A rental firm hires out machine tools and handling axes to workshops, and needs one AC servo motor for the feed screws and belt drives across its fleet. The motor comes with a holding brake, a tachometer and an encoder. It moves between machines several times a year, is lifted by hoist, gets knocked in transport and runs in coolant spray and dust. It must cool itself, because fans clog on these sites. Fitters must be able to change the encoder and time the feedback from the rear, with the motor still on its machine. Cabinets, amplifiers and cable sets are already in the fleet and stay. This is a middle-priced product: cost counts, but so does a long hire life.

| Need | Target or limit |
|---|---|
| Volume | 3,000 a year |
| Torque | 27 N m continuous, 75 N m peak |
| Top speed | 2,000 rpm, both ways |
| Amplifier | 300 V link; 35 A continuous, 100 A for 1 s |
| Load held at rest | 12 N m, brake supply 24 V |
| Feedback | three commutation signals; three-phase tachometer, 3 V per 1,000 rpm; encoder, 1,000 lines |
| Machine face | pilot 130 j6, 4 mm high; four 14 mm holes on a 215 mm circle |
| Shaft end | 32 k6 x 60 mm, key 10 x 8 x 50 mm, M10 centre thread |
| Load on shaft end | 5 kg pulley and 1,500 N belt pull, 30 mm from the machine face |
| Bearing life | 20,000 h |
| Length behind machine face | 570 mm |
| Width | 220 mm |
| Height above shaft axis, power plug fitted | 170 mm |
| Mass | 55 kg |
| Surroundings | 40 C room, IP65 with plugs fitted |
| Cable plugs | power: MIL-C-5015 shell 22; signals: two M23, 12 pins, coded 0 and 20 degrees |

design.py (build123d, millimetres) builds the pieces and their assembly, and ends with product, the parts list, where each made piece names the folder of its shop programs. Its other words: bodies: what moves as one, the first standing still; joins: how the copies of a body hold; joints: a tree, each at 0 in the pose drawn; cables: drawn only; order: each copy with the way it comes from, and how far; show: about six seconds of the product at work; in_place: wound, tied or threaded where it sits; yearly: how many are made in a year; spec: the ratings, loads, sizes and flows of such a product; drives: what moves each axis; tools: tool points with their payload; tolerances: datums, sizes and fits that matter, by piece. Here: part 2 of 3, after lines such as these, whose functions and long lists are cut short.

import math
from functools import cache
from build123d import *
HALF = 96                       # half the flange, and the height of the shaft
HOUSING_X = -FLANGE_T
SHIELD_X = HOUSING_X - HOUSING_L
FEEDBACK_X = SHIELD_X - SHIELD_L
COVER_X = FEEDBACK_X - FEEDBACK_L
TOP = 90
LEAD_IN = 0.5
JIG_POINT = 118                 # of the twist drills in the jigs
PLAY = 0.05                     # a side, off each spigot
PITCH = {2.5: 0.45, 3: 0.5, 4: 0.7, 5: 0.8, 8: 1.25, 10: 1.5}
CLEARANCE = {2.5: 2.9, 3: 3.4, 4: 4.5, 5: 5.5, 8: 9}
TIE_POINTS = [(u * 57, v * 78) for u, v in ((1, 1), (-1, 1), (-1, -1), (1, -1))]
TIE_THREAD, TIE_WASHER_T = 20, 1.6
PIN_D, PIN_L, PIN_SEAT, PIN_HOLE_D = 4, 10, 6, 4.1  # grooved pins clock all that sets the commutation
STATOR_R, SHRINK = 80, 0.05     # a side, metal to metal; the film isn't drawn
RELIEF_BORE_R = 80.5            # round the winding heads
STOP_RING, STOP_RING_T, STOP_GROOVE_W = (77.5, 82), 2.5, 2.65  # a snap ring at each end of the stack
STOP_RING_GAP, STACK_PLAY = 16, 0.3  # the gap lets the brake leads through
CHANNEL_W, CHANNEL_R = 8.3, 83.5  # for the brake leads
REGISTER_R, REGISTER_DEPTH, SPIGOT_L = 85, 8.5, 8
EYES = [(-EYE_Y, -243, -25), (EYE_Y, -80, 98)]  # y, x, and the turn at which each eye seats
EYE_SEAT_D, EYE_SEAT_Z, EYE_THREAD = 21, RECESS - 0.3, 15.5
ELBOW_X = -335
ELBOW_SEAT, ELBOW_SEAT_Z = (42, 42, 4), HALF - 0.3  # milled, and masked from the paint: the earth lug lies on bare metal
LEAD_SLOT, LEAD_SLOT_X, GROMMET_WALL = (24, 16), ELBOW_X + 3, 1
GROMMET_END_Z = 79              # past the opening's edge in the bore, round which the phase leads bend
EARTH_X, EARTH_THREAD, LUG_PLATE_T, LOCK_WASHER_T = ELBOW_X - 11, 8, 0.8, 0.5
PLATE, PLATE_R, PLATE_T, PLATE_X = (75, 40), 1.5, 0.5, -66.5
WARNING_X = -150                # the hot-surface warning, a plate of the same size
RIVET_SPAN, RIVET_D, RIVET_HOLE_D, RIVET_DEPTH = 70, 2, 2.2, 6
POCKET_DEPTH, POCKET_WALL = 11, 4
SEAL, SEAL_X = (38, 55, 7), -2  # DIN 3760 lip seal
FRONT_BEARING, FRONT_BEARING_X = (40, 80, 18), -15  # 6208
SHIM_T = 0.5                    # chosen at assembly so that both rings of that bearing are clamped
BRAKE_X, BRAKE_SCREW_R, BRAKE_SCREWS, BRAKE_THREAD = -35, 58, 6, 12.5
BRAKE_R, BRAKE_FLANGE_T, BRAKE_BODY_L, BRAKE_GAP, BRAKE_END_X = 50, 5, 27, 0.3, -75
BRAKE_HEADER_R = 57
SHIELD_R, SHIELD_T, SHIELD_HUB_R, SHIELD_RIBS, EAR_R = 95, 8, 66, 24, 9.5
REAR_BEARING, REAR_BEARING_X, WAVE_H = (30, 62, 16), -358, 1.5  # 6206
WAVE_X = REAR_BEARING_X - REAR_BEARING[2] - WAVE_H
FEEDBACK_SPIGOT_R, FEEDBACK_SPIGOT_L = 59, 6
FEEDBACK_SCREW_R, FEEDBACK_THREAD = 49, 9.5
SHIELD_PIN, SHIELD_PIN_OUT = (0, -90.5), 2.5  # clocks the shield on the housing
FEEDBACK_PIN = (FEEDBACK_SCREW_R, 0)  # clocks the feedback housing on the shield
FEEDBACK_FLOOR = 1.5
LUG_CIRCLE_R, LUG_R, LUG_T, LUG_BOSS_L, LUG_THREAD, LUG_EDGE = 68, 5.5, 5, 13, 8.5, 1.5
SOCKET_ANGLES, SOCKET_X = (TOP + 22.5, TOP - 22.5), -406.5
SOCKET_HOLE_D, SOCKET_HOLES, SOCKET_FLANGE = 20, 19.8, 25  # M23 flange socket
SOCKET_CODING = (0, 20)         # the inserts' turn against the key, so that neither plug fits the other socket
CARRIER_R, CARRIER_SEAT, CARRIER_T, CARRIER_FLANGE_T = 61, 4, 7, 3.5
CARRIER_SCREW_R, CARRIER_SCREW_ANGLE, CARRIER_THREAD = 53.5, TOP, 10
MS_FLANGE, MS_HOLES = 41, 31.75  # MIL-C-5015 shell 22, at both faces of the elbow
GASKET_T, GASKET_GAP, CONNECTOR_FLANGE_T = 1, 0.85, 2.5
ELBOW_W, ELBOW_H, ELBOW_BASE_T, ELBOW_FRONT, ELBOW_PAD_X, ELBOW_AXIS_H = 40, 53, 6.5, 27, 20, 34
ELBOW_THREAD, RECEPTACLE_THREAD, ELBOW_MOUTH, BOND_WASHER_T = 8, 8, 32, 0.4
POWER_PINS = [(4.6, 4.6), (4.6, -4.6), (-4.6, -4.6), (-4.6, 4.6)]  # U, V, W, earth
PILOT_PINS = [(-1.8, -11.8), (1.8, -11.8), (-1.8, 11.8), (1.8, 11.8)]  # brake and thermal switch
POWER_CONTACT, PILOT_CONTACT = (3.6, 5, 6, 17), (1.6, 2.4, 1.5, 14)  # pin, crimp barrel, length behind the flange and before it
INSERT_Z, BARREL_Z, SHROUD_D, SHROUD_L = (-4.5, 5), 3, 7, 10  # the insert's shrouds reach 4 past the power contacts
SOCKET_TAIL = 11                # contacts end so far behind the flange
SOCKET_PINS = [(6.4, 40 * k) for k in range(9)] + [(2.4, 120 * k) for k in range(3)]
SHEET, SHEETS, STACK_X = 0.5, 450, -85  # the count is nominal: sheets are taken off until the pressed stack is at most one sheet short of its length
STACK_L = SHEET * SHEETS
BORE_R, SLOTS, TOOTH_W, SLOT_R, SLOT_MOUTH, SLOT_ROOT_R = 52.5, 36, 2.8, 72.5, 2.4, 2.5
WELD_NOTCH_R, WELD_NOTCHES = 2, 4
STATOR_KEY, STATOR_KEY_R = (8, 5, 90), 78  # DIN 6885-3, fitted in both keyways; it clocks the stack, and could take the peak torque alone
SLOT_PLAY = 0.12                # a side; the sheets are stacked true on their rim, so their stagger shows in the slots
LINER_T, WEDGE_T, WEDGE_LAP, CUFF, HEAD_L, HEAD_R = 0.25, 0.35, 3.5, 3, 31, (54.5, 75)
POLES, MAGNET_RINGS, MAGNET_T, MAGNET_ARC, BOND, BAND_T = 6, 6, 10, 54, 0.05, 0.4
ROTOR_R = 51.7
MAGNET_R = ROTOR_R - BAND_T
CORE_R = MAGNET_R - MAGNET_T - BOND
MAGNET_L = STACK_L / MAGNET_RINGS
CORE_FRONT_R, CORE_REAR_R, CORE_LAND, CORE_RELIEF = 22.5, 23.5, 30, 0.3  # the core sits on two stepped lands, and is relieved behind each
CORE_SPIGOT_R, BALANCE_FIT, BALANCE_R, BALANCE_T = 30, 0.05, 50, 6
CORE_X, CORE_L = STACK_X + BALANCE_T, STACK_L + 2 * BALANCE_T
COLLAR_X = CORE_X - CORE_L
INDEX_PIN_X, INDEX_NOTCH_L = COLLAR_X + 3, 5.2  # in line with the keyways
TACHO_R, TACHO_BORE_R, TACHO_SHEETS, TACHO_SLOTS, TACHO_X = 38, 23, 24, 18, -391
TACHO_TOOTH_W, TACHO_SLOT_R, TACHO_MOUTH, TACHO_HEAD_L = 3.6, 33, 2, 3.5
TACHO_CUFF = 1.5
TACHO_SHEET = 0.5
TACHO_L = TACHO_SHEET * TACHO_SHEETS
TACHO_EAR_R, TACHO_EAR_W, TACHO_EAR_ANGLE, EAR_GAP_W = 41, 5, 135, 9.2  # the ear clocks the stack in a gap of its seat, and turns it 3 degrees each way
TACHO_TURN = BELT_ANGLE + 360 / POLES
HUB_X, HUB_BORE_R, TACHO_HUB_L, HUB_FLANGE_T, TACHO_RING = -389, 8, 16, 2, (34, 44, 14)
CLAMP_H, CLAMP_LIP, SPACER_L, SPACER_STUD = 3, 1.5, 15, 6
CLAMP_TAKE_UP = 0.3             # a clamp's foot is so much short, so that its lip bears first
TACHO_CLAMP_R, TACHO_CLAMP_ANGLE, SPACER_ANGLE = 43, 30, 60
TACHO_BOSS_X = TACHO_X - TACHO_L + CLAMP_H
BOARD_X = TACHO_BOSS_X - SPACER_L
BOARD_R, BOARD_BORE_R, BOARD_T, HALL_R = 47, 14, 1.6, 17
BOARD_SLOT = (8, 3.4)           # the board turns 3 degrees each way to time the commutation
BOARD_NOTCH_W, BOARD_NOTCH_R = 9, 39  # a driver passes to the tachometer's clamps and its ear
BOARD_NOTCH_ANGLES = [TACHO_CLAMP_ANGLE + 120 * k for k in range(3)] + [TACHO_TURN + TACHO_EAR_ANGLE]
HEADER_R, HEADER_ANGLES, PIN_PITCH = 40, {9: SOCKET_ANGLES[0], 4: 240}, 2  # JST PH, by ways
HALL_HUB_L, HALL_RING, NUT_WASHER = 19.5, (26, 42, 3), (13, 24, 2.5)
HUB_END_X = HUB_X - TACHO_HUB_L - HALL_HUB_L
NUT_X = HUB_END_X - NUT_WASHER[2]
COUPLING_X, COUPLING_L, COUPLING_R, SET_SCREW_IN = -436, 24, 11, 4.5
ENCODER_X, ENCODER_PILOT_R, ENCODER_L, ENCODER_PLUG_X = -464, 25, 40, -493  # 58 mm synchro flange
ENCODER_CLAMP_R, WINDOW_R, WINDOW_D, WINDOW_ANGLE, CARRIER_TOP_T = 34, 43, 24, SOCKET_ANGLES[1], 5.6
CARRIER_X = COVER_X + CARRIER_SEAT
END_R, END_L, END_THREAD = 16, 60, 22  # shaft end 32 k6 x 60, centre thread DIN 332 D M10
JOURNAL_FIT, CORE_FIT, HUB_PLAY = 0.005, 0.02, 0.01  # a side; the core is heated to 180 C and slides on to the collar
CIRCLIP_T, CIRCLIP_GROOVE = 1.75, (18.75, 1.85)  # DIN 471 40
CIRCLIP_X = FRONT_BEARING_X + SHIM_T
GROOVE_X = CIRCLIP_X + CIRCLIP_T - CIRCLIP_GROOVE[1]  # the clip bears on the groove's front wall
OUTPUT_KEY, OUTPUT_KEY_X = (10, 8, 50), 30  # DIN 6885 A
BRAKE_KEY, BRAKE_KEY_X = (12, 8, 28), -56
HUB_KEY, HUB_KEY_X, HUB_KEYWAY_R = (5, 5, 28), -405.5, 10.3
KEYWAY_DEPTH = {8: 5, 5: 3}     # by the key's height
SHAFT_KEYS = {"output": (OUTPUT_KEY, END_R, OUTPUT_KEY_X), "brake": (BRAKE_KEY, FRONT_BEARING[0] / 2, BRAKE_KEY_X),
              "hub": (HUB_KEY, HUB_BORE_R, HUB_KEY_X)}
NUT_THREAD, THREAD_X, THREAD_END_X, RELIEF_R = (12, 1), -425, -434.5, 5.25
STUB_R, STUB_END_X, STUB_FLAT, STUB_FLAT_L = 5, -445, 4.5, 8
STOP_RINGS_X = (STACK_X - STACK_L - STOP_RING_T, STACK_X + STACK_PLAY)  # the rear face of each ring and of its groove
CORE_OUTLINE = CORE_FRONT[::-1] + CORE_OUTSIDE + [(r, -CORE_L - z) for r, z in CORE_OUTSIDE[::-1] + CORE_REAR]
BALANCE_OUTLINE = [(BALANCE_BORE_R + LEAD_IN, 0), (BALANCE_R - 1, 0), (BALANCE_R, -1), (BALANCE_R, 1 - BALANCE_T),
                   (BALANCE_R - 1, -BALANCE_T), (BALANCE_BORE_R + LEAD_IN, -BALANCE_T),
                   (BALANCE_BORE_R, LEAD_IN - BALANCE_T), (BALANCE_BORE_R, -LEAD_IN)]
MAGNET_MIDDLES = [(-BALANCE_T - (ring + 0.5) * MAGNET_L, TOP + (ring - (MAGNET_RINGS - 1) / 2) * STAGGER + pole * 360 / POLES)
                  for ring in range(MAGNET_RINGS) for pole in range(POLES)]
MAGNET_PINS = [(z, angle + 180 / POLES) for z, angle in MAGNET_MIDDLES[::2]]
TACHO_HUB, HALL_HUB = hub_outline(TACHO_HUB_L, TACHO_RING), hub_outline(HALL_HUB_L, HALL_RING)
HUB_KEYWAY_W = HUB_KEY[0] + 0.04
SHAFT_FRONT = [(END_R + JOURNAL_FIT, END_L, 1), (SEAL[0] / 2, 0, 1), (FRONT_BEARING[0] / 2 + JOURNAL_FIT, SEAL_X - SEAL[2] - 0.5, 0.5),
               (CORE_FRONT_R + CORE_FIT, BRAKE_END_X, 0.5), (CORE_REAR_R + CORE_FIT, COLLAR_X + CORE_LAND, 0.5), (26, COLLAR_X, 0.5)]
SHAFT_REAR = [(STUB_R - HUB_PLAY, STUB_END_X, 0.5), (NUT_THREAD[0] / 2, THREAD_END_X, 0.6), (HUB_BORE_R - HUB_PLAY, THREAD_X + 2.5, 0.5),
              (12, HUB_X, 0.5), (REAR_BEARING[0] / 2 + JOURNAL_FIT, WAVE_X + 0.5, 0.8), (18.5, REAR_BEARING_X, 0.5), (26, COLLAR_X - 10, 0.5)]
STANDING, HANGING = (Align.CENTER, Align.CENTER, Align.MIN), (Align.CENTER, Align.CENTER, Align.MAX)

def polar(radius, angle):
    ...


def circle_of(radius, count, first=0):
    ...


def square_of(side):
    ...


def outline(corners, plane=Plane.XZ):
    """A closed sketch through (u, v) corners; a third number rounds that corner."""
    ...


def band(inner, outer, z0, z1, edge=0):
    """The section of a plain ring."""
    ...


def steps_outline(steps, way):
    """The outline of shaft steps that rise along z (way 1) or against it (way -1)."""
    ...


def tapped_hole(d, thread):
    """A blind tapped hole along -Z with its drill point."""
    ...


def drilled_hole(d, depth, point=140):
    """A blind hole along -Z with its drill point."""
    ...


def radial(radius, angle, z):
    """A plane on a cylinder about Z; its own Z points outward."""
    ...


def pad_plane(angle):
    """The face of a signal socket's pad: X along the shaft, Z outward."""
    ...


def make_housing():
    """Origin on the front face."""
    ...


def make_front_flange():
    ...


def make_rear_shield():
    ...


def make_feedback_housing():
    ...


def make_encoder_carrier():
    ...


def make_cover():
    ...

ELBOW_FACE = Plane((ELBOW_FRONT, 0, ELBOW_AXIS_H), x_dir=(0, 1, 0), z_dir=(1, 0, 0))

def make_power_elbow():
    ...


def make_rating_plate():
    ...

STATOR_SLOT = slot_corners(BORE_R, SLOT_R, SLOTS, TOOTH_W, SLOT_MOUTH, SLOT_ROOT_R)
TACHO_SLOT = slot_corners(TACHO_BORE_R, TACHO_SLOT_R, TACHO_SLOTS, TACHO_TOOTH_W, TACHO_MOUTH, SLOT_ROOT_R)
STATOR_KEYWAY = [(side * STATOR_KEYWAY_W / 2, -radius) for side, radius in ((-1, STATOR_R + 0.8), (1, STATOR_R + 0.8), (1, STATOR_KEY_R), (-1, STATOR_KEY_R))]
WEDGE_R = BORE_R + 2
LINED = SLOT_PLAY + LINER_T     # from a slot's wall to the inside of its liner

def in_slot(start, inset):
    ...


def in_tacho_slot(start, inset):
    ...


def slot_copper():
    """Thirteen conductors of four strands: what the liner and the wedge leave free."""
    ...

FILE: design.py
def make_stator_lamination():
    with BuildPart() as lamination:
        with BuildSketch():
            Circle(STATOR_R)
            Circle(BORE_R, mode=Mode.SUBTRACT)
            with PolarLocations(0, SLOTS):
                add(outline(STATOR_SLOT, Plane.XY), mode=Mode.SUBTRACT)
            with PolarLocations(STATOR_R, WELD_NOTCHES, 45):
                Circle(WELD_NOTCH_R, mode=Mode.SUBTRACT)
            add(outline(STATOR_KEYWAY, Plane.XY), mode=Mode.SUBTRACT)
        extrude(amount=SHEET)
    return lamination.part


def make_slot_liner():
    with BuildPart() as liner:
        with BuildSketch():
            add(in_slot(WEDGE_R, SLOT_PLAY))
            add(in_slot(WEDGE_R - 1, LINED), mode=Mode.SUBTRACT)
        extrude(amount=STACK_L / 2 + CUFF, both=True)
    return liner.part


def make_slot_wedge():
    """A folded cap whose legs lap inside the liner."""
    with BuildPart() as wedge:
        with BuildSketch():
            add(in_slot(WEDGE_R, LINED))
            add(in_slot(WEDGE_R + WEDGE_T, LINED + WEDGE_T), mode=Mode.SUBTRACT)
            split(bisect_by=Plane.YZ.offset(WEDGE_R + WEDGE_LAP), keep=Keep.BOTTOM)
        extrude(amount=STACK_L / 2 + CUFF, both=True)
    return wedge.part


def make_stator_winding():
    """Eighteen coils of thirteen turns in star, drawn as the conductors in the slots and the two laced heads."""
    end = STACK_L / 2 + CUFF + 1
    with BuildPart() as winding:
        with BuildSketch(), PolarLocations(0, SLOTS):
            add(slot_copper())
        extrude(amount=end + 5, both=True)
        for way in (1, -1):
            revolve(band(*HEAD_R, way * end, way * (end + HEAD_L), 6), Axis.Z)
    return winding.part


def make_tacho_lamination():
    with BuildPart() as lamination:
        with BuildSketch():
            Circle(TACHO_R)
            Rectangle(TACHO_EAR_R, TACHO_EAR_W, TACHO_EAR_ANGLE, align=(Align.MIN, Align.CENTER))
            Circle(TACHO_BORE_R, mode=Mode.SUBTRACT)
            with PolarLocations(0, TACHO_SLOTS):
                add(outline(TACHO_SLOT, Plane.XY), mode=Mode.SUBTRACT)
        extrude(amount=TACHO_SHEET)
    return lamination.part


def make_tacho_liner():
    """Folded in under the tooth tips; its cuffs keep the wire off the end sheets."""
    with BuildPart() as liner:
        with BuildSketch():
            add(in_tacho_slot(2, SLOT_PLAY))
            add(in_tacho_slot(2 + LINER_T, LINED), mode=Mode.SUBTRACT)
            Rectangle(TACHO_BORE_R + 3, TACHO_MOUTH, align=(Align.MIN, Align.CENTER), mode=Mode.SUBTRACT)
        extrude(amount=TACHO_L / 2 + TACHO_CUFF, both=True)
    return liner.part


def make_tacho_winding():
    """Nine coils of 66 turns in star: in 0.26 T each phase gives 3 V per 1000 rpm."""
    end = TACHO_L / 2 + TACHO_CUFF + 0.3
    with BuildPart() as winding:
        with BuildSketch(), PolarLocations(0, TACHO_SLOTS):
            add(in_tacho_slot(2 + LINER_T + 0.02, LINED + 0.02))
        extrude(amount=end + 2, both=True)
        for way in (1, -1):
            revolve(band(TACHO_BORE_R + 1, TACHO_SLOT_R + 1, way * end, way * (end + TACHO_HEAD_L), 1.2), Axis.Z)
    return winding.part


# ================================================================ rotor
def key_plane(key, radius, x):
    """The floor of a keyway on top of the shaft."""
    return Plane((0, radius - KEYWAY_DEPTH[key[1]], x), x_dir=(0, 0, 1), z_dir=(0, 1, 0))


def make_shaft():
    """Origin at the shoulder of the shaft end, flush with the mounting face."""
    with BuildPart() as shaft:
        revolve(outline([(0, END_L), *steps_outline(SHAFT_FRONT, -1), *steps_outline(SHAFT_REAR, 1)[::-1], (0, STUB_END_X)]), Axis.Z)
        revolve(band(CIRCLIP_GROOVE[0], 21, GROOVE_X, GROOVE_X + CIRCLIP_GROOVE[1]), Axis.Z, mode=Mode.SUBTRACT)
        revolve(band(RELIEF_R, 7, THREAD_X, SHAFT_REAR[2][1]), Axis.Z, mode=Mode.SUBTRACT)
        with Locations((0, 0, END_L)):
            add(tapped_hole(10, END_THREAD), mode=Mode.SUBTRACT)
        revolve(outline([(0, END_L), (6.5, END_L), (0, END_L - 6.5 / math.tan(math.radians(30)))]), Axis.Z, mode=Mode.SUBTRACT)
        for key, radius, x in SHAFT_KEYS.values():
            width, height, length = key
            with BuildSketch(key_plane(key, radius, x)):
                SlotOverall(length, width)
            extrude(amount=height, mode=Mode.SUBTRACT)
        with Locations(radial(CORE_REAR_R, TOP, INDEX_PIN_X)):
            add(drilled_hole(PIN_D, PIN_SEAT), mode=Mode.SUBTRACT)
        with Locations((0, STUB_FLAT, STUB_END_X)):
            Box(2 * STUB_R, 2, STUB_FLAT_L, align=(Align.CENTER, Align.MIN, Align.MIN), mode=Mode.SUBTRACT)
    return shaft.part


def make_turned(corners):
    with BuildPart() as piece:
        revolve(outline(corners), Axis.Z)
    return piece.part


def make_rotor_core():
    """Origin on its front face. The notch in the rear spigot takes the shaft's pin, and the holes the pins that place the magnets."""
    with BuildPart() as core:
        revolve(outline(CORE_OUTLINE), Axis.Z)
        with BuildSketch(radial(CORE_SPIGOT_R, TOP, -CORE_L)):
            SlotOverall(2 * INDEX_NOTCH_L, PIN_HOLE_D)
        extrude(amount=-CORE_SPIGOT_R / 2, mode=Mode.SUBTRACT)
        with Locations(*[radial(CORE_R, angle, z) for z, angle in MAGNET_PINS]):
            add(drilled_hole(PIN_D, PIN_SEAT, JIG_POINT), mode=Mode.SUBTRACT)
    return core.part


def make_balance_ring():
    return make_turned(BALANCE_OUTLINE)


def make_keyed_hub(corners):
    """Its ring magnet is bonded on in a jig, a pole centred on the keyway."""
    with BuildPart() as hub:
        revolve(outline(corners), Axis.Z)
        Box(HUB_KEYWAY_R, HUB_KEYWAY_W, 2 * HALL_HUB_L, align=(Align.MIN, Align.CENTER, Align.CENTER), mode=Mode.SUBTRACT)
    return hub.part


def make_tacho_hub():
    return make_keyed_hub(TACHO_HUB)


def make_commutation_hub():
    return make_keyed_hub(HALL_HUB)


def make_magnet():
    with BuildPart() as magnet:
        revolve(band(MAGNET_R - MAGNET_T, MAGNET_R, -BOND, BOND - MAGNET_L), Axis.Z, MAGNET_ARC)
    return magnet.part


def make_hall_board():
    """The parts stand on +Z, which faces the rear; so its angles are mirrored."""
    with BuildPart() as board:
        with BuildSketch():
            Circle(BOARD_R)
            Circle(BOARD_BORE_R, mode=Mode.SUBTRACT)
            with PolarLocations(TACHO_CLAMP_R, 3, 180 - SPACER_ANGLE):
                SlotOverall(*BOARD_SLOT, rotation=90, mode=Mode.SUBTRACT)
            with Locations(*[Rot(Z=180 - angle) for angle in BOARD_NOTCH_ANGLES]), Locations((BOARD_R, 0)):
                SlotOverall(2 * (BOARD_R - BOARD_NOTCH_R), BOARD_NOTCH_W, mode=Mode.SUBTRACT)
        extrude(amount=BOARD_T)
    return board.part


# ================================================================ bought parts
def make_ring(bore_d, outside_d, length, edge=0):
    """Washers, sleeves and ring magnets, standing on z = 0."""
    with BuildPart() as ring:
        revolve(band(bore_d / 2, outside_d / 2, 0, length), Axis.Z)
        if edge:
            chamfer(ring.edges().filter_by(GeomType.CIRCLE), edge)
    return ring.part


def make_o_ring(bore_d, cord):
    with BuildPart() as ring:
        Torus((bore_d + cord) / 2, cord / 2)
    return ring.part


def make_cap_screw(d, length):
    head, key = {2.5: (4.5, 2), 3: (5.5, 2.5), 4: (7, 3), 5: (8.5, 4), 8: (13, 6)}[d]
    tip = min(0.12 * d, 0.6)
    with BuildPart() as screw:
        revolve(outline([(0, d), (head / 2 - d / 11, d), (head / 2, 0.9 * d), (head / 2, 0), (d / 2, 0), (d / 2, tip - length),
                         (d / 2 - tip, -length), (0, -length)]), Axis.Z)
        with BuildSketch(Plane.XY.offset(d)):
            RegularPolygon(key / 2, 6, major_radius=False)
        extrude(amount=-0.55 * d, mode=Mode.SUBTRACT)
    return screw.part


def make_set_screw():
    with BuildPart() as screw:
        revolve(outline([(0, 0), (2, 0), (2, -5.5), (1.5, -6), (0, -6)]), Axis.Z)
        with BuildSketch():
            RegularPolygon(1, 6, major_radius=False)
        extrude(amount=-2.3, mode=Mode.SUBTRACT)
    return screw.part


def make_shaft_nut():
    with BuildPart() as nut:
        with BuildSketch():
            RegularPolygon(9, 6, major_radius=False)
        extrude(amount=6)
        revolve(outline([(6, 0), (9, 0), (10.5, 1.2), (10.5, 4.8), (9, 6), (6, 6)]), Axis.Z, mode=Mode.INTERSECT)
    return nut.part


def make_key(width, height, length):
    with BuildPart() as key:
        with BuildSketch():
            SlotOverall(length - 0.2, width + 0.02)  # the grip of a P9 keyway is drawn on the key
        extrude(amount=height)
        chamfer(key.edges().filter_by(Plane.XY), 0.4)
    return key.part


def raceway(bore_d, outside_d, width, play):
    """The ring that the balls sweep."""
    with BuildSketch(Plane.XZ) as balls, Locations(((bore_d + outside_d) / 4, width / 2)):
        Circle(0.15 * (outside_d - bore_d) + play)
    return balls.sketch


def make_bearing_inner(bore_d, outside_d, width):
    with BuildPart() as ring:
        revolve(band(bore_d / 2, bore_d / 2 + 0.16 * (outside_d - bore_d), 0, width, 1), Axis.Z)
        revolve(raceway(bore_d, outside_d, width, 0.03), Axis.Z, mode=Mode.SUBTRACT)
    return ring.part


def make_bearing_outer(bore_d, outside_d, width):
    """Its balls, cage and both shields are drawn in one with it."""
    inner, land, outer = bore_d / 2 + 0.16 * (outside_d - bore_d) + 0.04, outside_d / 2 - 0.14 * (outside_d - bore_d), outside_d / 2
    with BuildPart() as ring:
        revolve(outline([(inner, 0.6), (land, 0.6), (land, 0), (outer, 0, 1), (outer, width, 1), (land, width), (land, width - 0.6), (inner, width - 0.6)]), Axis.Z)
        revolve(raceway(bore_d, outside_d, width, 0), Axis.Z)
    return ring.part


def make_circlip():
    with BuildPart() as clip:
        with BuildSketch():
            with Locations((0, -0.9)):
                Circle(CIRCLIP_GROOVE[0] + 3.5)
            with Locations((0, CIRCLIP_GROOVE[0] + 2)):
                RectangleRounded(15, 7, 2.5)
            Circle(CIRCLIP_GROOVE[0], mode=Mode.SUBTRACT)
            with Locations((0, CIRCLIP_GROOVE[0] + 2.6)):
                Rectangle(3, 10, mode=Mode.SUBTRACT)
                with GridLocations(8.5, 0, 2, 1):
                    Circle(1.25, mode=Mode.SUBTRACT)
        extrude(amount=CIRCLIP_T)
    return clip.part


def make_stop_ring():
    with BuildPart() as ring:
        revolve(band(*STOP_RING, 0, STOP_RING_T), Axis.Z)
        Box(STOP_RING_GAP, HALF, STOP_RING_T, align=(Align.CENTER, Align.MIN, Align.MIN), mode=Mode.SUBTRACT)
    return ring.part


def make_locating_pin():
    """The grip of its grooves is drawn on the part that is driven in"""
    radius, grip = PIN_D / 2, PIN_D / 2 + 0.02
    return make_turned([(0, 0), (radius - 0.4, 0), (grip, 0.8), (grip, PIN_SEAT - 0.5), (radius, PIN_SEAT), (radius, PIN_L - 0.4), (radius - 0.4, PIN_L), (0, PIN_L)])


def make_lead_sleeve():
    """Lies flat in the housing's channel; origin on the channel's roof."""
    with BuildPart() as sleeve:
        with BuildSketch(), Locations((0, -1.6)):
            RectangleRounded(CHANNEL_W - 0.1, 3.2, 1.5)
            RectangleRounded(CHANNEL_W - 0.9, 2.4, 1.1, mode=Mode.SUBTRACT)
        extrude(amount=STACK_L / 2 + 8, both=True)
    return sleeve.part


def make_wave_washer():
    """Four waves of 0.5 strip, drawn 0.2 into the bearing that they press on."""
    rise = (WAVE_H + 0.2 - 0.5) / 2
    rims = [Edge.make_spline([Vector(*polar(radius, a), rise * (1 - math.cos(math.radians(4 * a)))) for a in range(0, 360, 15)], periodic=True)
            for radius in (25.5, 30.5)]
    with BuildPart() as washer:
        add(Solid.extrude(Face.make_surface_from_curves(*rims), (0, 0, 0.5)))
    return washer.part


def make_shaft_seal():
    """Its open side faces out, so that oil and water press the lip on; grease lies between this and the second lip. The lip is drawn 0.2 into the shaft."""
    lip, outer, width, web = SEAL[0] / 2 - 0.2, SEAL[1] / 2 + 0.05, SEAL[2], 1.8
    return make_turned([(lip + 0.7, -width), (outer - 0.5, -width), (outer, 0.8 - width), (outer, 0, 0.5), (outer - web, 0), (outer - web, web - width, 0.5),
                        (lip + 2.6, web - width, 0.5), (lip + 3, -1), (lip + 1, -1), (lip, -2.2), (lip + 1.2, -5), (lip + 0.1, -6.3)])


BRAKE_HEADER = Rot(Z=TOP) * Pos(BRAKE_HEADER_R, 0, -BRAKE_FLANGE_T) * Rot(X=180)


def make_brake_body():
    """Pole rings, ring magnet, and the coil with its keyed header; its spigot clamps the outer ring of the front bearing."""
    spigot_z = FRONT_BEARING_X - FRONT_BEARING[2] - BRAKE_X
    spigot_r, flange_r = FRONT_BEARING[1] / 2 - PLAY, BRAKE_SCREW_R + 6
    with BuildPart() as body:
        revolve(outline([(35, spigot_z), (spigot_r - LEAD_IN, spigot_z), (spigot_r, spigot_z - LEAD_IN), (spigot_r, 0), (flange_r, 0),
                         (flange_r, -BRAKE_FLANGE_T), (BRAKE_R, -BRAKE_FLANGE_T), (BRAKE_R, -BRAKE_BODY_L), (44, -BRAKE_BODY_L), (44, 1 - BRAKE_BODY_L),
                         (36, 1 - BRAKE_BODY_L), (36, -BRAKE_BODY_L), (30, -BRAKE_BODY_L), (30, 0), (35, 0)]), Axis.Z)
        with PolarLocations(BRAKE_SCREW_R, BRAKE_SCREWS):
            Hole(CLEARANCE[5] / 2)
        with Locations(BRAKE_HEADER):
            add(make_header(2))
    return body.part


def make_brake_hub():
    """Hub, leaf springs and armature, drawn released."""
    front, gap, end = FRONT_BEARING_X - FRONT_BEARING[2] - BRAKE_X, -BRAKE_BODY_L - BRAKE_GAP, BRAKE_END_X - BRAKE_X
    seat = FRONT_BEARING[0] / 2 + JOURNAL_FIT + HUB_PLAY
    with BuildPart() as hub:
        revolve(outline([(seat, front), (25.5, front), (25.5, 0), (28, -1), (28, gap - 5), (33, gap - 5), (33, gap - 4), (30, gap - 4), (30, gap),
                         (BRAKE_R, gap), (BRAKE_R, gap - 4), (42, gap - 4), (42, gap - 5), (46, gap - 5), (46, end + 3), (30, end),
                         (seat + 0.6, end), (seat, end + 0.6)]), Axis.Z)
        with Locations((0, 0, front)):
            Box(BRAKE_KEY[0] + 0.05, FRONT_BEARING[0] / 2 + 3.3, front - end, align=(Align.CENTER, Align.MIN, Align.MAX), mode=Mode.SUBTRACT)
    return hub.part


def make_thermal_switch():
    with BuildPart() as switch:
        Cylinder(4.5, 3.5, align=STANDING)
        fillet(switch.edges().sort_by(Axis.Z)[-1], 1)
    return switch.part


def make_synchro_clamp():
    top = CLAMP_H + CLAMP_LIP
    return make_turned([(1.6, CLAMP_TAKE_UP), (4.7, CLAMP_TAKE_UP), (4.7, CLAMP_H), (7, CLAMP_H), (7, top - 0.4), (6.6, top), (1.6, top)])


def make_spacer():
    with BuildPart() as spacer:
        with BuildSketch():
            RegularPolygon(2.75, 6, major_radius=False)
        extrude(amount=SPACER_L)
        Cylinder(1.5, SPACER_STUD, align=HANGING)
        with Locations((0, 0, SPACER_L)):
            Hole(1.5, 7)
    return spacer.part


def make_header(ways):
    """Side entry, open toward +X."""
    with BuildPart() as header:
        Box(6, PIN_PITCH * ways + 3.9, 5.5, align=STANDING)
        with Locations((1, 0, 0.6)):
            Box(5, PIN_PITCH * ways + 1.8, 4.3, align=STANDING, mode=Mode.SUBTRACT)
        with Locations((1, 0, 4)):
            Box(5, 2, 2, align=STANDING, mode=Mode.SUBTRACT)
    return header.part


def make_plug(ways):
    """With the rib that keys it."""
    with BuildPart() as plug:
        with Locations((2, 0, 0.6)):
            Box(7, PIN_PITCH * ways + 1.84, 4.3, align=STANDING)
        with Locations((2, 0, 4)):
            Box(7, 1.9, 1.5, align=STANDING)
    return plug.part


def make_coupling():
    """Bellows between two hubs, bores 10 and 6."""
    folds = [corner for k in range(4) for corner in ((8, -8.5 - 1.8 * k), (8, -9.2 - 1.8 * k), (10, -9.2 - 1.8 * k), (10, -10.3 - 1.8 * k))][:-2]
    with BuildPart() as coupling:
        revolve(outline([(STUB_R, 0), (COUPLING_R, 0, 0.5), (COUPLING_R, -8.5), *folds[:-1], (8, 8.5 - COUPLING_L), (COUPLING_R, 8.5 - COUPLING_L),
                         (COUPLING_R, -COUPLING_L, 0.5), (3, -COUPLING_L), (3, 9.5 - COUPLING_L), (STUB_R, 9.5 - COUPLING_L)]), Axis.Z)
        for z in (-SET_SCREW_IN, SET_SCREW_IN - COUPLING_L):
            with Locations(Plane((0, 0, z), z_dir=(0, 1, 0))):
                Cylinder(2, COUPLING_R, align=STANDING, mode=Mode.SUBTRACT)
    return coupling.part


def make_encoder_case():
    """Origin on its flange face; the header for its plug stands on the side."""
    pilot = ENCODER_PILOT_R - 0.01
    with BuildPart() as case:
        revolve(outline([(3.03, 3), (pilot - LEAD_IN, 3), (pilot, 3 - LEAD_IN), (pilot, 0), (29, 0), (29, -CLAMP_H), (25, -CLAMP_H), (25, -7), (29, -7),
                         (29, -ENCODER_L, 2), (0, -ENCODER_L), (0, -20.1), (7, -20.1), (7, -14.9), (3.03, -14.9)]), Axis.Z)
        with Locations(Plane((26, 0, ENCODER_PLUG_X - ENCODER_X), x_dir=(0, 0, 1), z_dir=(1, 0, 0))):
            Box(7, 21, 6, align=STANDING)
            with Locations((0, 0, 2)):
                Box(4.3, 8 * PIN_PITCH + 1.8, 4, align=STANDING, mode=Mode.SUBTRACT)
    return case.part


def make_encoder_shaft():
    with BuildPart() as shaft:
        revolve(outline([(0, 13), (2.6, 13), (2.99, 12.6), (2.99, -15), (6.9, -15), (6.9, -20), (0, -20)]), Axis.Z)
        with Locations((0, 2.5, 4)):
            Box(6, 1, 9, align=(Align.CENTER, Align.MIN, Align.MIN), mode=Mode.SUBTRACT)
    return shaft.part


def make_encoder_plug():
    with BuildPart() as plug:
        Box(4.3, 8 * PIN_PITCH + 1.84, 7, align=STANDING)
    return plug.part


def connector_plate(side, holes, hole_d, bore_d):
    with BuildSketch() as plate:
        RectangleRounded(side, side, (side - holes) / 2 - 0.3)
        Circle(bore_d / 2, mode=Mode.SUBTRACT)
        with Locations(*square_of(holes)):
            Circle(hole_d / 2, mode=Mode.SUBTRACT)
    return plate.sketch


def make_gasket(side, holes, hole_d, bore_d):
    with BuildPart() as gasket:
        extrude(connector_plate(side, holes, hole_d, bore_d), GASKET_T)
    return gasket.part


def make_power_shell():
    """Coupling thread 1 3/8-18 UNEF. A strap bonds the earth contact to the shell."""
    (rear, front), (earth_u, earth_v) = INSERT_Z, POWER_PINS[3]
    with BuildPart() as shell:
        extrude(connector_plate(MS_FLANGE, MS_HOLES, 3.2, 28), CONNECTOR_FLANGE_T)
        revolve(outline([(14, rear), (15, rear), (15, 0), (16.6, 0), (16.6, 5), (17.45, 5.6), (17.45, 20.9), (16.7, 22), (15.6, 22),
                         (15.2, 21.5), (15.2, front), (14, front)]), Axis.Z)
        with Locations((0, 14.8, front)):
            Box(2, 1.6, 14.5, align=STANDING)
        with BuildSketch(Plane.XY.offset(front)), Locations((earth_u, earth_v)):
            Rectangle(9.2, 3, math.degrees(math.atan2(earth_v, earth_u)), align=(Align.MIN, Align.CENTER))
            Circle(POWER_CONTACT[0] / 2, mode=Mode.SUBTRACT)
        extrude(amount=0.8)
    return shell.part


def make_power_insert():
    """Each crimp barrel lies sunk in a cavity of its own, so no live metal is bare inside the elbow."""
    with BuildPart() as insert:
        revolve(band(0, 14.01, *INSERT_Z), Axis.Z)
        with Locations(*POWER_PINS):
            Cylinder(SHROUD_D / 2, SHROUD_L, align=HANGING)
        for pins, (pin_d, barrel_d, _, _) in ((POWER_PINS, POWER_CONTACT), (PILOT_PINS, PILOT_CONTACT)):
            with Locations(*[(u, v, BARREL_Z) for u, v in pins]):
                Hole(pin_d / 2 - 0.02)
                Cylinder(barrel_d / 2 - 0.02, BARREL_Z + SHROUD_L, align=HANGING, mode=Mode.SUBTRACT)
    return insert.part


def make_crimp_contact(d, barrel_d, tail, nose):
    """Crimped on its lead at the bench, and clicked into the insert from behind."""
    return make_turned([(0, -tail), (barrel_d / 2, -tail), (barrel_d / 2, BARREL_Z), (d / 2, BARREL_Z), (d / 2, nose, 0.4 * d), (0, nose)])


def make_contact(d, tail, nose):
    return make_turned([(0, -tail), (d / 2, -tail), (d / 2, nose, 0.4 * d), (0, nose)])


def make_socket_shell():
    """Coupling thread M23 x 1."""
    with BuildPart() as shell:
        extrude(connector_plate(SOCKET_FLANGE, SOCKET_HOLES, 2.7, 17.4), CONNECTOR_FLANGE_T)
        revolve(outline([(8.7, -6), (9.4, -6), (9.9, -5.5), (9.9, 0), (10.8, 0), (10.8, 10.5), (11.5, 11), (11.5, 17.4), (11, 18), (9.9, 18),
                         (9.6, 17.6), (9.6, 7), (8.7, 7)]), Axis.Z)
        with Locations((9.3, 0, 7)):
            Box(1.2, 1.5, 9, align=STANDING)
    return shell.part


def make_socket_insert():
    with BuildPart() as insert:
        revolve(band(0, 8.71, -6, 7), Axis.Z)
        with Locations(*[polar(*pin) for pin in SOCKET_PINS]):
            Hole(0.49)
    return insert.part

def make_grommet():
    """Lines the opening for the leads down into the bore, and is notched where the channel crosses; origin on the elbow's seat."""
    with BuildPart() as grommet:
        for grow, height in ((0.1, GROMMET_END_Z - ELBOW_SEAT_Z), (2 * GROMMET_WALL, 0.8)):
            with BuildSketch():
                SlotOverall(*(side + grow for side in LEAD_SLOT), rotation=90)
                SlotOverall(*(side - 2 * GROMMET_WALL for side in LEAD_SLOT), rotation=90, mode=Mode.SUBTRACT)
            extrude(amount=height)
        with Locations((0, 0, CHANNEL_R - ELBOW_SEAT_Z)):
            Box(LEAD_SLOT[0], CHANNEL_W, CHANNEL_R - GROMMET_END_Z, align=HANGING, mode=Mode.SUBTRACT)
    return grommet.part


def make_earth_lug():
    """A ring terminal whose barrel is bent up."""
    with BuildPart() as lug:
        with BuildSketch():
            Circle(4)
            Rectangle(4, 8.4, align=(Align.CENTER, Align.MAX))
            Circle(2.15, mode=Mode.SUBTRACT)
        extrude(amount=LUG_PLATE_T)
        with Locations((0, -6.6)):
            Cylinder(2.1, 9, align=STANDING)
    return lug.part


def make_lifting_eye():
    with BuildPart() as eye:
        revolve(outline([(0, -13), (3.4, -13), (4, -12.4), (4, 0), (10, 0), (10, 2), (8.8, 6.5, 0.6), (0, 6.5)]), Axis.Z)
        with Locations(Plane.XZ.shift_origin((0, 0, 18.3))):
            Torus(14, 4)
    return eye.part


def make_warning_plate():
    """Has the rating plate's size and holes."""
    return make_rating_plate()


def make_drive_rivet():
    return make_turned([(0, -5), (0.7, -5), (RIVET_D / 2 + 0.02, -4.4), (RIVET_D / 2 + 0.02, 0), (1.75, 0), (1.75, 1.3, 1.2), (0, 1.3)])


# ================================================================ places
def at(x, turn=0):
    """On the shaft's axis, Z toward the drive end."""
    return Plane((x, 0, HALF), x_dir=(0, 1, 0), z_dir=(1, 0, 0)).location * Rot(Z=turn)


def facing_rear(x, points):
    """Screws and the like that go in from the rear."""
    return [at(x) * Pos(u, v) * Rot(Y=180) for u, v in points]


def on_square(place, side, z):
    return [place * Pos(u, v, z) for u, v in square_of(side)]


STACK_MIDDLE_X, TACHO_MIDDLE_X = STACK_X - STACK_L / 2, TACHO_X - TACHO_L / 2
ROTOR_TURN = WINDOW_ANGLE - TOP  # the coupling's screws face a window of the carrier
SQUEEZE = (GASKET_GAP - GASKET_T) / 2
ELBOW_AT = Pos(ELBOW_X, 0, HALF + ELBOW_SEAT_Z + GASKET_GAP)
RECEPTACLE_AT = ELBOW_AT * ELBOW_FACE.offset(GASKET_GAP).location
PADS_AT = [at(FEEDBACK_X) * pad_plane(angle).location for angle in SOCKET_ANGLES]
SOCKETS_AT = [pad * Pos(Z=GASKET_GAP) for pad in PADS_AT]
INSERTS_AT = [socket * Rot(Z=coding) for socket, coding in zip(SOCKETS_AT, SOCKET_CODING)]
HEADERS_AT = {ways: at(BOARD_X - BOARD_T, angle) * Pos(HEADER_R, 0) * Rot(X=180) for ways, angle in HEADER_ANGLES.items()}
ENCODER_PLUG_AT = at(ENCODER_PLUG_X, WINDOW_ANGLE) * Plane((28, 0, 0), x_dir=(0, 0, 1), z_dir=(1, 0, 0)).location
HEAD_X, SWITCH_R = STACK_X - STACK_L - CUFF - 1 - HEAD_L, sum(HEAD_R) / 2  # the rear face of the winding
EARTH_AT = Pos(EARTH_X, 0, HALF + ELBOW_SEAT_Z)
TACHO_CLAMPS, SPACERS = circle_of(TACHO_CLAMP_R, 3, TACHO_CLAMP_ANGLE), circle_of(TACHO_CLAMP_R, 3, SPACER_ANGLE)
ENCODER_CLAMPS = circle_of(ENCODER_CLAMP_R, 3, WINDOW_ANGLE + 60)
MAGNET_PLACES = [(CORE_X + z + MAGNET_L / 2, ROTOR_TURN + angle - MAGNET_ARC / 2) for z, angle in MAGNET_MIDDLES]
ROTOR_PINS_AT = [at(0, ROTOR_TURN) * radial(CORE_REAR_R - PIN_SEAT, TOP, INDEX_PIN_X).location,
                 *[at(CORE_X, ROTOR_TURN) * radial(CORE_R - PIN_SEAT, angle, z).location for z, angle in MAGNET_PINS]]
FRAME_PINS_AT = facing_rear(SHIELD_X + PIN_L - SHIELD_PIN_OUT, [SHIELD_PIN]) + facing_rear(FEEDBACK_X + FEEDBACK_SPIGOT_L + PIN_SEAT, [FEEDBACK_PIN])
SET_SCREWS = [(COUPLING_X - SET_SCREW_IN, STUB_FLAT), (COUPLING_X - COUPLING_L + SET_SCREW_IN, 2.5)]

if __name__ == "__main__":
    lamination, tacho_lamination, liner, wedge, magnet = make_stator_lamination(), make_tacho_lamination(), make_slot_liner(), make_slot_wedge(), make_magnet()
    balance_ring, eye, rivet, clamp, spacer = make_balance_ring(), make_lifting_eye(), make_drive_rivet(), make_synchro_clamp(), make_spacer()
    tie_screw, tie_washer, housing_o_ring, set_screw = make_cap_screw(8, 25), make_ring(8.4, 15, TIE_WASHER_T), make_o_ring(164, 3), make_set_screw()
    brake_screw, feedback_screw, cover_screw = make_cap_screw(5, 16), make_cap_screw(5, 12), make_cap_screw(4, 12)
    elbow_screw, small_screw, board_screw, socket_screw = make_cap_screw(3, 14), make_cap_screw(3, 10), make_cap_screw(3, 6), make_cap_screw(2.5, 8)
    power_gasket, socket_gasket = make_gasket(MS_FLANGE, MS_HOLES, 3.4, 31), make_gasket(SOCKET_FLANGE, SOCKET_HOLES, 2.7, SOCKET_HOLE_D)
    stop_ring, locating_pin, tacho_liner, bond_washer = make_stop_ring(), make_locating_pin(), make_tacho_liner(), make_ring(3.2, 6, BOND_WASHER_T)
    power_pin, pilot_pin, signal_pin = make_crimp_contact(*POWER_CONTACT), make_crimp_contact(*PILOT_CONTACT), make_contact(1, SOCKET_TAIL, 14)
    encoder_pin = make_contact(1, SOCKET_TAIL, 14)
    assembly = Compound(children=[
        at(HOUSING_X) * make_housing(),  # Housing-1
        at(0) * make_front_flange(),  # Front flange-1
        at(SHIELD_X) * make_rear_shield(),  # Rear shield-1
        at(FEEDBACK_X) * make_feedback_housing(),  # Feedback housing-1
        at(COVER_X) * make_cover(),  # Cover-1
        ELBOW_AT * make_power_elbow(),  # Power elbow-1
        Pos(PLATE_X, 0, 2 * HALF) * make_rating_plate(),  # Rating plate-1
        Pos(WARNING_X, 0, 2 * HALF) * make_warning_plate(),  # Warning plate-1
        *[Pos(x + side * RIVET_SPAN / 2, 0, 2 * HALF + PLATE_T) * rivet for x in (PLATE_X, WARNING_X) for side in (1, -1)],  # Drive rivet
        *[Pos(x, y, HALF + EYE_SEAT_Z) * Rot(Z=turn) * eye for y, x, turn in EYES],  # Lifting eye
        *[at(-POCKET_DEPTH) * Pos(u, v) * tie_washer for u, v in TIE_POINTS],  # Shield washer
        *[place * tie_washer for place in facing_rear(SHIELD_X - SHIELD_T, TIE_POINTS)],  # Shield washer
        *[at(TIE_WASHER_T - POCKET_DEPTH) * Pos(u, v) * tie_screw for u, v in TIE_POINTS],  # Shield screw
        *[place * tie_screw for place in facing_rear(SHIELD_X - SHIELD_T - TIE_WASHER_T, TIE_POINTS)],  # Shield screw
        *[at(x) * housing_o_ring for x in (HOUSING_X - SPIGOT_L / 2, SHIELD_X + SPIGOT_L / 2)],  # Housing O-ring
        at(FEEDBACK_X + FEEDBACK_SPIGOT_L / 2) * make_o_ring(114, 2),  # Feedback O-ring-1
        at(COVER_X + 0.8) * make_o_ring(122, 2),  # Cover O-ring-1
        *[place * feedback_screw for place in facing_rear(FEEDBACK_X + FEEDBACK_FLOOR, circle_of(FEEDBACK_SCREW_R, 4, 45))],  # Feedback screw
        *[place * cover_screw for place in facing_rear(COVER_X - LUG_T, circle_of(LUG_CIRCLE_R, 4, 45))],  # Cover screw
        *[at(STACK_X - STACK_L + k * SHEET) * lamination for k in range(SHEETS)],  # Stator lamination
        *[at(STACK_MIDDLE_X, k * 360 / SLOTS) * liner for k in range(SLOTS)],  # Slot liner
        *[at(STACK_MIDDLE_X, k * 360 / SLOTS) * wedge for k in range(SLOTS)],  # Slot wedge
        at(STACK_MIDDLE_X) * make_stator_winding(),  # Stator winding-1
        Pos(STACK_MIDDLE_X, 0, HALF - STATOR_KEY_R) * Rot(X=180) * make_key(*STATOR_KEY),  # Stator key-1
        *[at(x) * stop_ring for x in STOP_RINGS_X],  # Stator ring
        at(STACK_MIDDLE_X) * Pos(0, CHANNEL_R) * make_lead_sleeve(),  # Lead sleeve-1
        at(HEAD_X) * Pos(0, SWITCH_R) * Rot(Y=180) * make_thermal_switch(),  # Thermal switch-1
        at(0, ROTOR_TURN) * make_shaft(),  # Shaft-1
        at(CORE_X, ROTOR_TURN) * make_rotor_core(),  # Rotor core-1
        *[place * locating_pin for place in ROTOR_PINS_AT + FRAME_PINS_AT],  # Locating pin
        *[at(x) * balance_ring for x in (COLLAR_X + BALANCE_T, CORE_X)],  # Balance ring
        *[at(x, turn) * magnet for x, turn in MAGNET_PLACES],  # Rotor magnet
        at(STACK_X - STACK_L) * make_ring(2 * MAGNET_R, 2 * ROTOR_R, STACK_L),  # Rotor band-1
        at(0, ROTOR_TURN) * key_plane(*SHAFT_KEYS["output"]).location * make_key(*OUTPUT_KEY),  # Output key-1
        at(0, ROTOR_TURN) * key_plane(*SHAFT_KEYS["brake"]).location * make_key(*BRAKE_KEY),  # Brake key-1
        at(0, ROTOR_TURN) * key_plane(*SHAFT_KEYS["hub"]).location * make_key(*HUB_KEY),  # Hub key-1
        at(FRONT_BEARING_X - FRONT_BEARING[2]) * make_bearing_inner(*FRONT_BEARING),  # Front bearing inner ring-1
        at(FRONT_BEARING_X - FRONT_BEARING[2]) * make_bearing_outer(*FRONT_BEARING),  # Front bearing outer ring-1
        at(REAR_BEARING_X - REAR_BEARING[2]) * make_bearing_inner(*REAR_BEARING),  # Rear bearing inner ring-1
        at(REAR_BEARING_X - REAR_BEARING[2]) * make_bearing_outer(*REAR_BEARING),  # Rear bearing outer ring-1
        at(FRONT_BEARING_X) * make_ring(40.1, 50, SHIM_T),  # Shim-1
        at(FRONT_BEARING_X) * make_ring(63.1, 79.9, SHIM_T),  # Outer shim-1
        at(CIRCLIP_X) * make_circlip(),  # Circlip-1
        at(WAVE_X) * make_wave_washer(),  # Wave washer-1
        at(SEAL_X) * make_shaft_seal(),  # Shaft seal-1
        at(BRAKE_X) * make_brake_body(),  # Brake body-1
        at(BRAKE_X) * BRAKE_HEADER * make_plug(2),  # Brake plug-1
        at(BRAKE_X, ROTOR_TURN) * make_brake_hub(),  # Brake hub-1
        *[place * brake_screw for place in facing_rear(BRAKE_X - BRAKE_FLANGE_T, circle_of(BRAKE_SCREW_R, BRAKE_SCREWS))],  # Brake screw
        *[at(TACHO_X - (k + 1) * TACHO_SHEET, TACHO_TURN) * tacho_lamination for k in range(TACHO_SHEETS)],  # Tacho lamination
        *[at(TACHO_MIDDLE_X, TACHO_TURN + k * 360 / TACHO_SLOTS) * tacho_liner for k in range(TACHO_SLOTS)],  # Tacho liner
        at(TACHO_MIDDLE_X, TACHO_TURN) * make_tacho_winding(),  # Tacho winding-1
        at(HUB_X, WINDOW_ANGLE) * make_tacho_hub(),  # Tacho hub-1
        at(HUB_X - TACHO_RING[2]) * make_ring(*TACHO_RING, 0.5),  # Tacho magnet-1
        at(HUB_X - TACHO_RING[2]) * make_ring(TACHO_RING[1] + 2 * BOND, TACHO_RING[1] + 0.7, TACHO_RING[2]),  # Tacho sleeve-1
        at(HUB_X - TACHO_HUB_L, WINDOW_ANGLE) * make_commutation_hub(),  # Commutation hub-1
        at(HUB_END_X + HUB_FLANGE_T) * make_ring(*HALL_RING, 0.5),  # Commutation magnet-1
        at(NUT_X) * make_ring(*NUT_WASHER),  # Shaft washer-1
        at(NUT_X) * Rot(Y=180) * make_shaft_nut(),  # Shaft nut-1
        *[place * clamp for place in facing_rear(TACHO_BOSS_X, TACHO_CLAMPS) + facing_rear(ENCODER_X, ENCODER_CLAMPS)],  # Synchro clamp
        *[place * spacer for place in facing_rear(TACHO_BOSS_X, SPACERS)],  # Board spacer
        at(BOARD_X) * Rot(Y=180) * make_hall_board(),  # Hall board-1
        *[place * board_screw for place in facing_rear(BOARD_X - BOARD_T, SPACERS)],  # Board screw
        HEADERS_AT[9] * make_header(9),  # Signal header-1
        HEADERS_AT[9] * make_plug(9),  # Signal plug-1
        HEADERS_AT[4] * make_header(4),  # Tacho header-1
        HEADERS_AT[4] * make_plug(4),  # Tacho plug-1
        at(CARRIER_X) * make_encoder_carrier(),  # Encoder carrier-1
        *[place * cover_screw for place in facing_rear(CARRIER_X - CARRIER_FLANGE_T, circle_of(CARRIER_SCREW_R, 3, CARRIER_SCREW_ANGLE))],  # Carrier screw
        at(COUPLING_X, ROTOR_TURN) * make_coupling(),  # Bellows coupling-1
        *[at(x, WINDOW_ANGLE) * Pos(flat + 6, 0) * Rot(Y=90) * set_screw for x, flat in SET_SCREWS],  # Coupling screw
        at(ENCODER_X, WINDOW_ANGLE) * make_encoder_case(),  # Encoder case-1
        at(ENCODER_X, ROTOR_TURN) * make_encoder_shaft(),  # Encoder shaft-1
        ENCODER_PLUG_AT * make_encoder_plug(),  # Encoder plug-1
        *[place * small_screw for x, clamps in ((TACHO_BOSS_X, TACHO_CLAMPS), (ENCODER_X, ENCODER_CLAMPS))
          for place in facing_rear(x - CLAMP_H - CLAMP_LIP, clamps)],  # Clamp screw
        *[pad * Pos(Z=SQUEEZE) * socket_gasket for pad in PADS_AT],  # Socket gasket
        SOCKETS_AT[0] * make_socket_shell(),  # Signal socket-1
        INSERTS_AT[0] * make_socket_insert(),  # Signal insert-1
        *[INSERTS_AT[0] * Pos(*polar(*pin)) * signal_pin for pin in SOCKET_PINS],  # Signal contact
        SOCKETS_AT[1] * make_socket_shell(),  # Encoder socket-1
        INSERTS_AT[1] * make_socket_insert(),  # Encoder insert-1
        *[INSERTS_AT[1] * Pos(*polar(*pin)) * encoder_pin for pin in SOCKET_PINS],  # Encoder contact
        *[place * socket_screw for socket in SOCKETS_AT for place in on_square(socket, SOCKET_HOLES, CONNECTOR_FLANGE_T)],  # Socket screw
        *[place * Pos(Z=SQUEEZE - GASKET_GAP) * power_gasket for place in (ELBOW_AT, RECEPTACLE_AT)],  # Power gasket
        *[place * elbow_screw for place in on_square(ELBOW_AT, MS_HOLES, ELBOW_BASE_T + BOND_WASHER_T)],  # Elbow screw
        RECEPTACLE_AT * make_power_shell(),  # Power receptacle-1
        RECEPTACLE_AT * make_power_insert(),  # Power insert-1
        *[RECEPTACLE_AT * Pos(*pin) * power_pin for pin in POWER_PINS],  # Power contact
        *[RECEPTACLE_AT * Pos(*pin) * pilot_pin for pin in PILOT_PINS],  # Pilot contact
        *[place * small_screw for place in on_square(RECEPTACLE_AT, MS_HOLES, CONNECTOR_FLANGE_T + BOND_WASHER_T)],  # Receptacle screw
        *[place * bond_washer for place in on_square(ELBOW_AT, MS_HOLES, ELBOW_BASE_T) + on_square(RECEPTACLE_AT, MS_HOLES, CONNECTOR_FLANGE_T)],  # Bonding washer
        EARTH_AT * make_earth_lug(),  # Earth lug-1
        Pos(LEAD_SLOT_X, 0, HALF + ELBOW_SEAT_Z) * make_grommet(),  # Lead grommet-1
        EARTH_AT * Pos(Z=LUG_PLATE_T) * make_ring(4.3, 8, LOCK_WASHER_T),  # Earth washer-1
        EARTH_AT * Pos(Z=LUG_PLATE_T + LOCK_WASHER_T) * make_cap_screw(4, 8),  # Earth screw-1
    ])


# ================================================================ product
def copies(name, count, first=1):
    return [f"{name}-{k}" for k in range(first, first + count)]


def made(folder, material, finish):
    return {"folder": folder, "material": material, "finish": finish}


def bought(name, material, finish, grams=None, **more):
    return {"bought": name, "material": material, "finish": finish, **({"grams": grams} if grams else {}), **more}


def screws(size, finish="zinc steel"):
    return {"bought": f"ISO4762 {size}", "finish": finish}


def thread(male, d, start, end):
    return {"male": male, "d": d, "pitch": PITCH[d], "from": list(start), "to": list(end)}


def put(names, way, travel):
    return {"put": [names] if isinstance(names, str) else names, "from": list(way), "travel": travel}


def start(name):
    return {"put": [name]}


def wound(name):
    return {"put": [name], "in_place": "wound"}


def stack(names):
    return [start(names[0])] + [put(name, FRONT if name.startswith("Stator") else REAR, 5) for name in names[1:]]


def outward(angle):
    return [0, *polar(1, angle)]


def spot(x, radius, angle, aside=0):
    """A point by its place along the shaft, its radius and angle, and a step along the tangent."""
    (y, z), (dy, dz) = polar(radius, angle), polar(aside, angle + 90)
    return [x, y + dy, HALF + z + dz]


def point(place, x=0, y=0, z=0):
    return list((place * Pos(x, y, z)).position)


def lead(d, colour, *course):
    return {"d": d, "finish": f"{colour} plastic", "through": [["frame", list(where), list(way)] for where, way in course]}


FRONT, REAR, UP, DOWN = (1, 0, 0), (-1, 0, 0), (0, 0, 1), (0, 0, -1)
PAINT, PLATED = "#2e3035 paint", "#c9bb9b metal"
LAMINATIONS, TACHO_LAMINATIONS = copies("Stator lamination", SHEETS), copies("Tacho lamination", TACHO_SHEETS)
MAGNETS, LINERS, WEDGES = copies("Rotor magnet", POLES * MAGNET_RINGS), copies("Slot liner", SLOTS), copies("Slot wedge", SLOTS)
TACHO_LINERS, ROTOR_PINS = copies("Tacho liner", TACHO_SLOTS), copies("Locating pin", len(ROTOR_PINS_AT))
SHIELD_DOWEL, FEEDBACK_DOWEL = copies("Locating pin", 2, len(ROTOR_PINS) + 1)
# The contact pattern is the connector maker's own
POWER_UNIT = "power receptacle MIL-C-5015 shell 22, rear-release crimp contacts, 4 x 46 A continuous 500 V and 4 x 13 A, earth bonded to the shell"
SOCKET_UNIT, CODED_SOCKET_UNIT = (f"flange socket M23, 12 pins, coded {coding} degrees, IP67" for coding in SOCKET_CODING)
ENCODER_UNIT = "incremental encoder 58 mm synchro flange, 1000 lines, 5 V 120 mA, for 100 C"
FRONT_BEARING_UNIT, REAR_BEARING_UNIT = (f"ball bearing {size}-2Z C3, polyurea grease for 160 C" for size in (6208, 6206))
POWER_PARTS = ["Power receptacle-1", "Power insert-1", *copies("Power contact", 4), *copies("Pilot contact", 4)]
SOCKET_PARTS = [[f"{kind} socket-1", f"{kind} insert-1", *copies(f"{kind} contact", 12)] for kind in ("Signal", "Encoder")]
WIRE_COLOURS = ["red", "blue", "green", "yellow", "grey", "white", "brown", "violet", "black"]


def bight(x, inner, outer, side, reach):
    """A half turn of slack in the plane x: away from the top on the inner radius, and back on the outer one."""
    turn, middle = TOP + side * reach, (inner + outer) / 2
    tip = turn + side * math.degrees((outer - inner) / 2 / middle)
    return [(spot(x, inner, turn), outward(turn + side * 90)), (spot(x, middle, tip), outward(tip)), (spot(x, outer, turn), outward(turn - side * 90))]


def into_contact(pin, contact, rise_x, bend):
    """Up the elbow, and forward into a contact's crimp barrel."""
    x, y, z = point(RECEPTACLE_AT, *pin, -contact[2])
    return [((rise_x, y, z - bend), UP), ((rise_x + bend, y, z), FRONT), ((x, y, z), FRONT)]


def phase_lead(pin, rise_x, reach, colour):
    """From the winding, through a bight behind its head and along the housing's wall, round the grommet's end and up into the elbow."""
    side, wall = -math.copysign(1, pin[0]), RELIEF_BORE_R - 2.9
    first, last = TOP + side * (reach - 20), TOP + side * 10
    return lead(3.6, colour, (spot(HEAD_X + 1, 56.5, first), (-0.4, *polar(1, first + side * 90))), *bight(HEAD_X - 3.5, wall - 26, wall, side, reach),
                *[(spot(rise_x - 8, wall, TOP + side * 42), (0.4, *polar(1, TOP - side * 48)))] * (reach > 60),
                (spot(rise_x, HEAD_R[1] + 2, last), outward(last - side * 90)), ((rise_x, pin[0] + side, HALF + 87), UP), *into_contact(pin, POWER_CONTACT, rise_x, 11.5))


def earth_lead():
    """From its lug through one turn of slack in the back of the elbow."""
    x, y, z = point(RECEPTACLE_AT, *POWER_PINS[3], -POWER_CONTACT[2])
    middle, radius, level = 2.1, 11.8, z - 11.5
    turn = [((EARTH_X + 2.7 + 1.6 * k, middle + u, level + v), (0.1, v / radius, -u / radius)) for k in range(5) for u, v in [polar(radius, 180 - 90 * k)]]
    return lead(3.6, "green", (point(EARTH_AT, 0, -6.6, 9), UP), *turn, ((LEAD_SLOT_X + 7, y - 1.3, z), (1, 0.25, 0)), ((x, y, z), FRONT))


def brake_lead(pin, colour):
    """From its plug through a bight before the winding, and along the sleeve. The bight lets the flange stand 60 off while it is plugged."""
    side, x, rise_x = -math.copysign(1, pin[0]), BRAKE_X - BRAKE_FLANGE_T - 2.75, LEAD_SLOT_X + 4.5
    lane, channel = -side * PIN_PITCH / 2, HALF + CHANNEL_R - 1.6
    return lead(1.6, colour, ((x, lane, HALF + BRAKE_HEADER_R + 5.5), UP), (spot(x, 68.3, TOP + side * 6), outward(TOP + side * 96)), *bight(x, 68.3, 79, side, 45),
                (spot(x, 79, TOP + side * 6), outward(TOP - side * 84)), ((x - 8, lane, HALF + 79.5), (-1, 0, 0.2)), ((STACK_X + 15, lane, channel), REAR),
                ((rise_x + 5, lane, channel), REAR), ((rise_x, lane, channel + 5), UP), *into_contact(pin, PILOT_CONTACT, rise_x, 8))


def switch_lead(pin):
    side, x, rise_x = -math.copysign(1, pin[0]), HEAD_X - 2, LEAD_SLOT_X - 4
    return lead(1.4, "white", (spot(x, SWITCH_R, TOP, side * 4.4), outward(TOP + side * 90)), *bight(x, SWITCH_R, 77, side, 20),
                (spot(x, 77, TOP + side * 5), outward(TOP - side * 85)), ((x + 5.5, -side, HALF + 77.5), FRONT), ((rise_x, -side, HALF + 83), UP),
                *into_contact(pin, PILOT_CONTACT, rise_x + 2, 10))


def power_leads():
    """Each has slack for the receptacle to stand 40 clear of the elbow while its contact is clicked in; the slack is then drawn back and laced."""
    phases = zip(POWER_PINS, (LEAD_SLOT_X - 1.5, LEAD_SLOT_X + 3.3, LEAD_SLOT_X + 3.3), (44, 78, 48), ("black", "brown", "grey"))
    return [*(phase_lead(*phase) for phase in phases), earth_lead(), *map(brake_lead, PILOT_PINS[:2], ("red", "blue")), *map(switch_lead, PILOT_PINS[2:])]


def socket_leads(socket, count, first_part):
    """Single wires that run forward outside the board and turn out into the contacts of a signal socket."""
    angle, leads = SOCKET_ANGLES[socket], []
    for k, (u, v) in enumerate(sorted((polar(r, a + SOCKET_CODING[socket]) for r, a in SOCKET_PINS[:count]), key=lambda pin: -pin[1])):
        aside = (k - (count - 1) / 2) * PIN_PITCH
        leads.append(lead(0.8, WIRE_COLOURS[k], *first_part(angle, aside), (point(SOCKETS_AT[socket], u, v, -SOCKET_TAIL), outward(angle))))
    return leads


def from_board(angle, aside):
    x = BOARD_X - BOARD_T - 2.75
    return [(spot(x, HEADER_R + 5.5, angle, aside), outward(angle)), (spot(x + 3.5, HEADER_R + 11, angle, aside), FRONT)]


def from_encoder(angle, aside):
    return [(spot(ENCODER_PLUG_X, 35, angle, aside), outward(angle)), (spot(ENCODER_PLUG_X + 13, 48, angle, aside * 0.7), FRONT),
            (spot(CARRIER_X - CARRIER_T, 50, angle, aside * 0.7), FRONT), (spot(BOARD_X - 3, 51, angle, aside * 0.7), FRONT)]
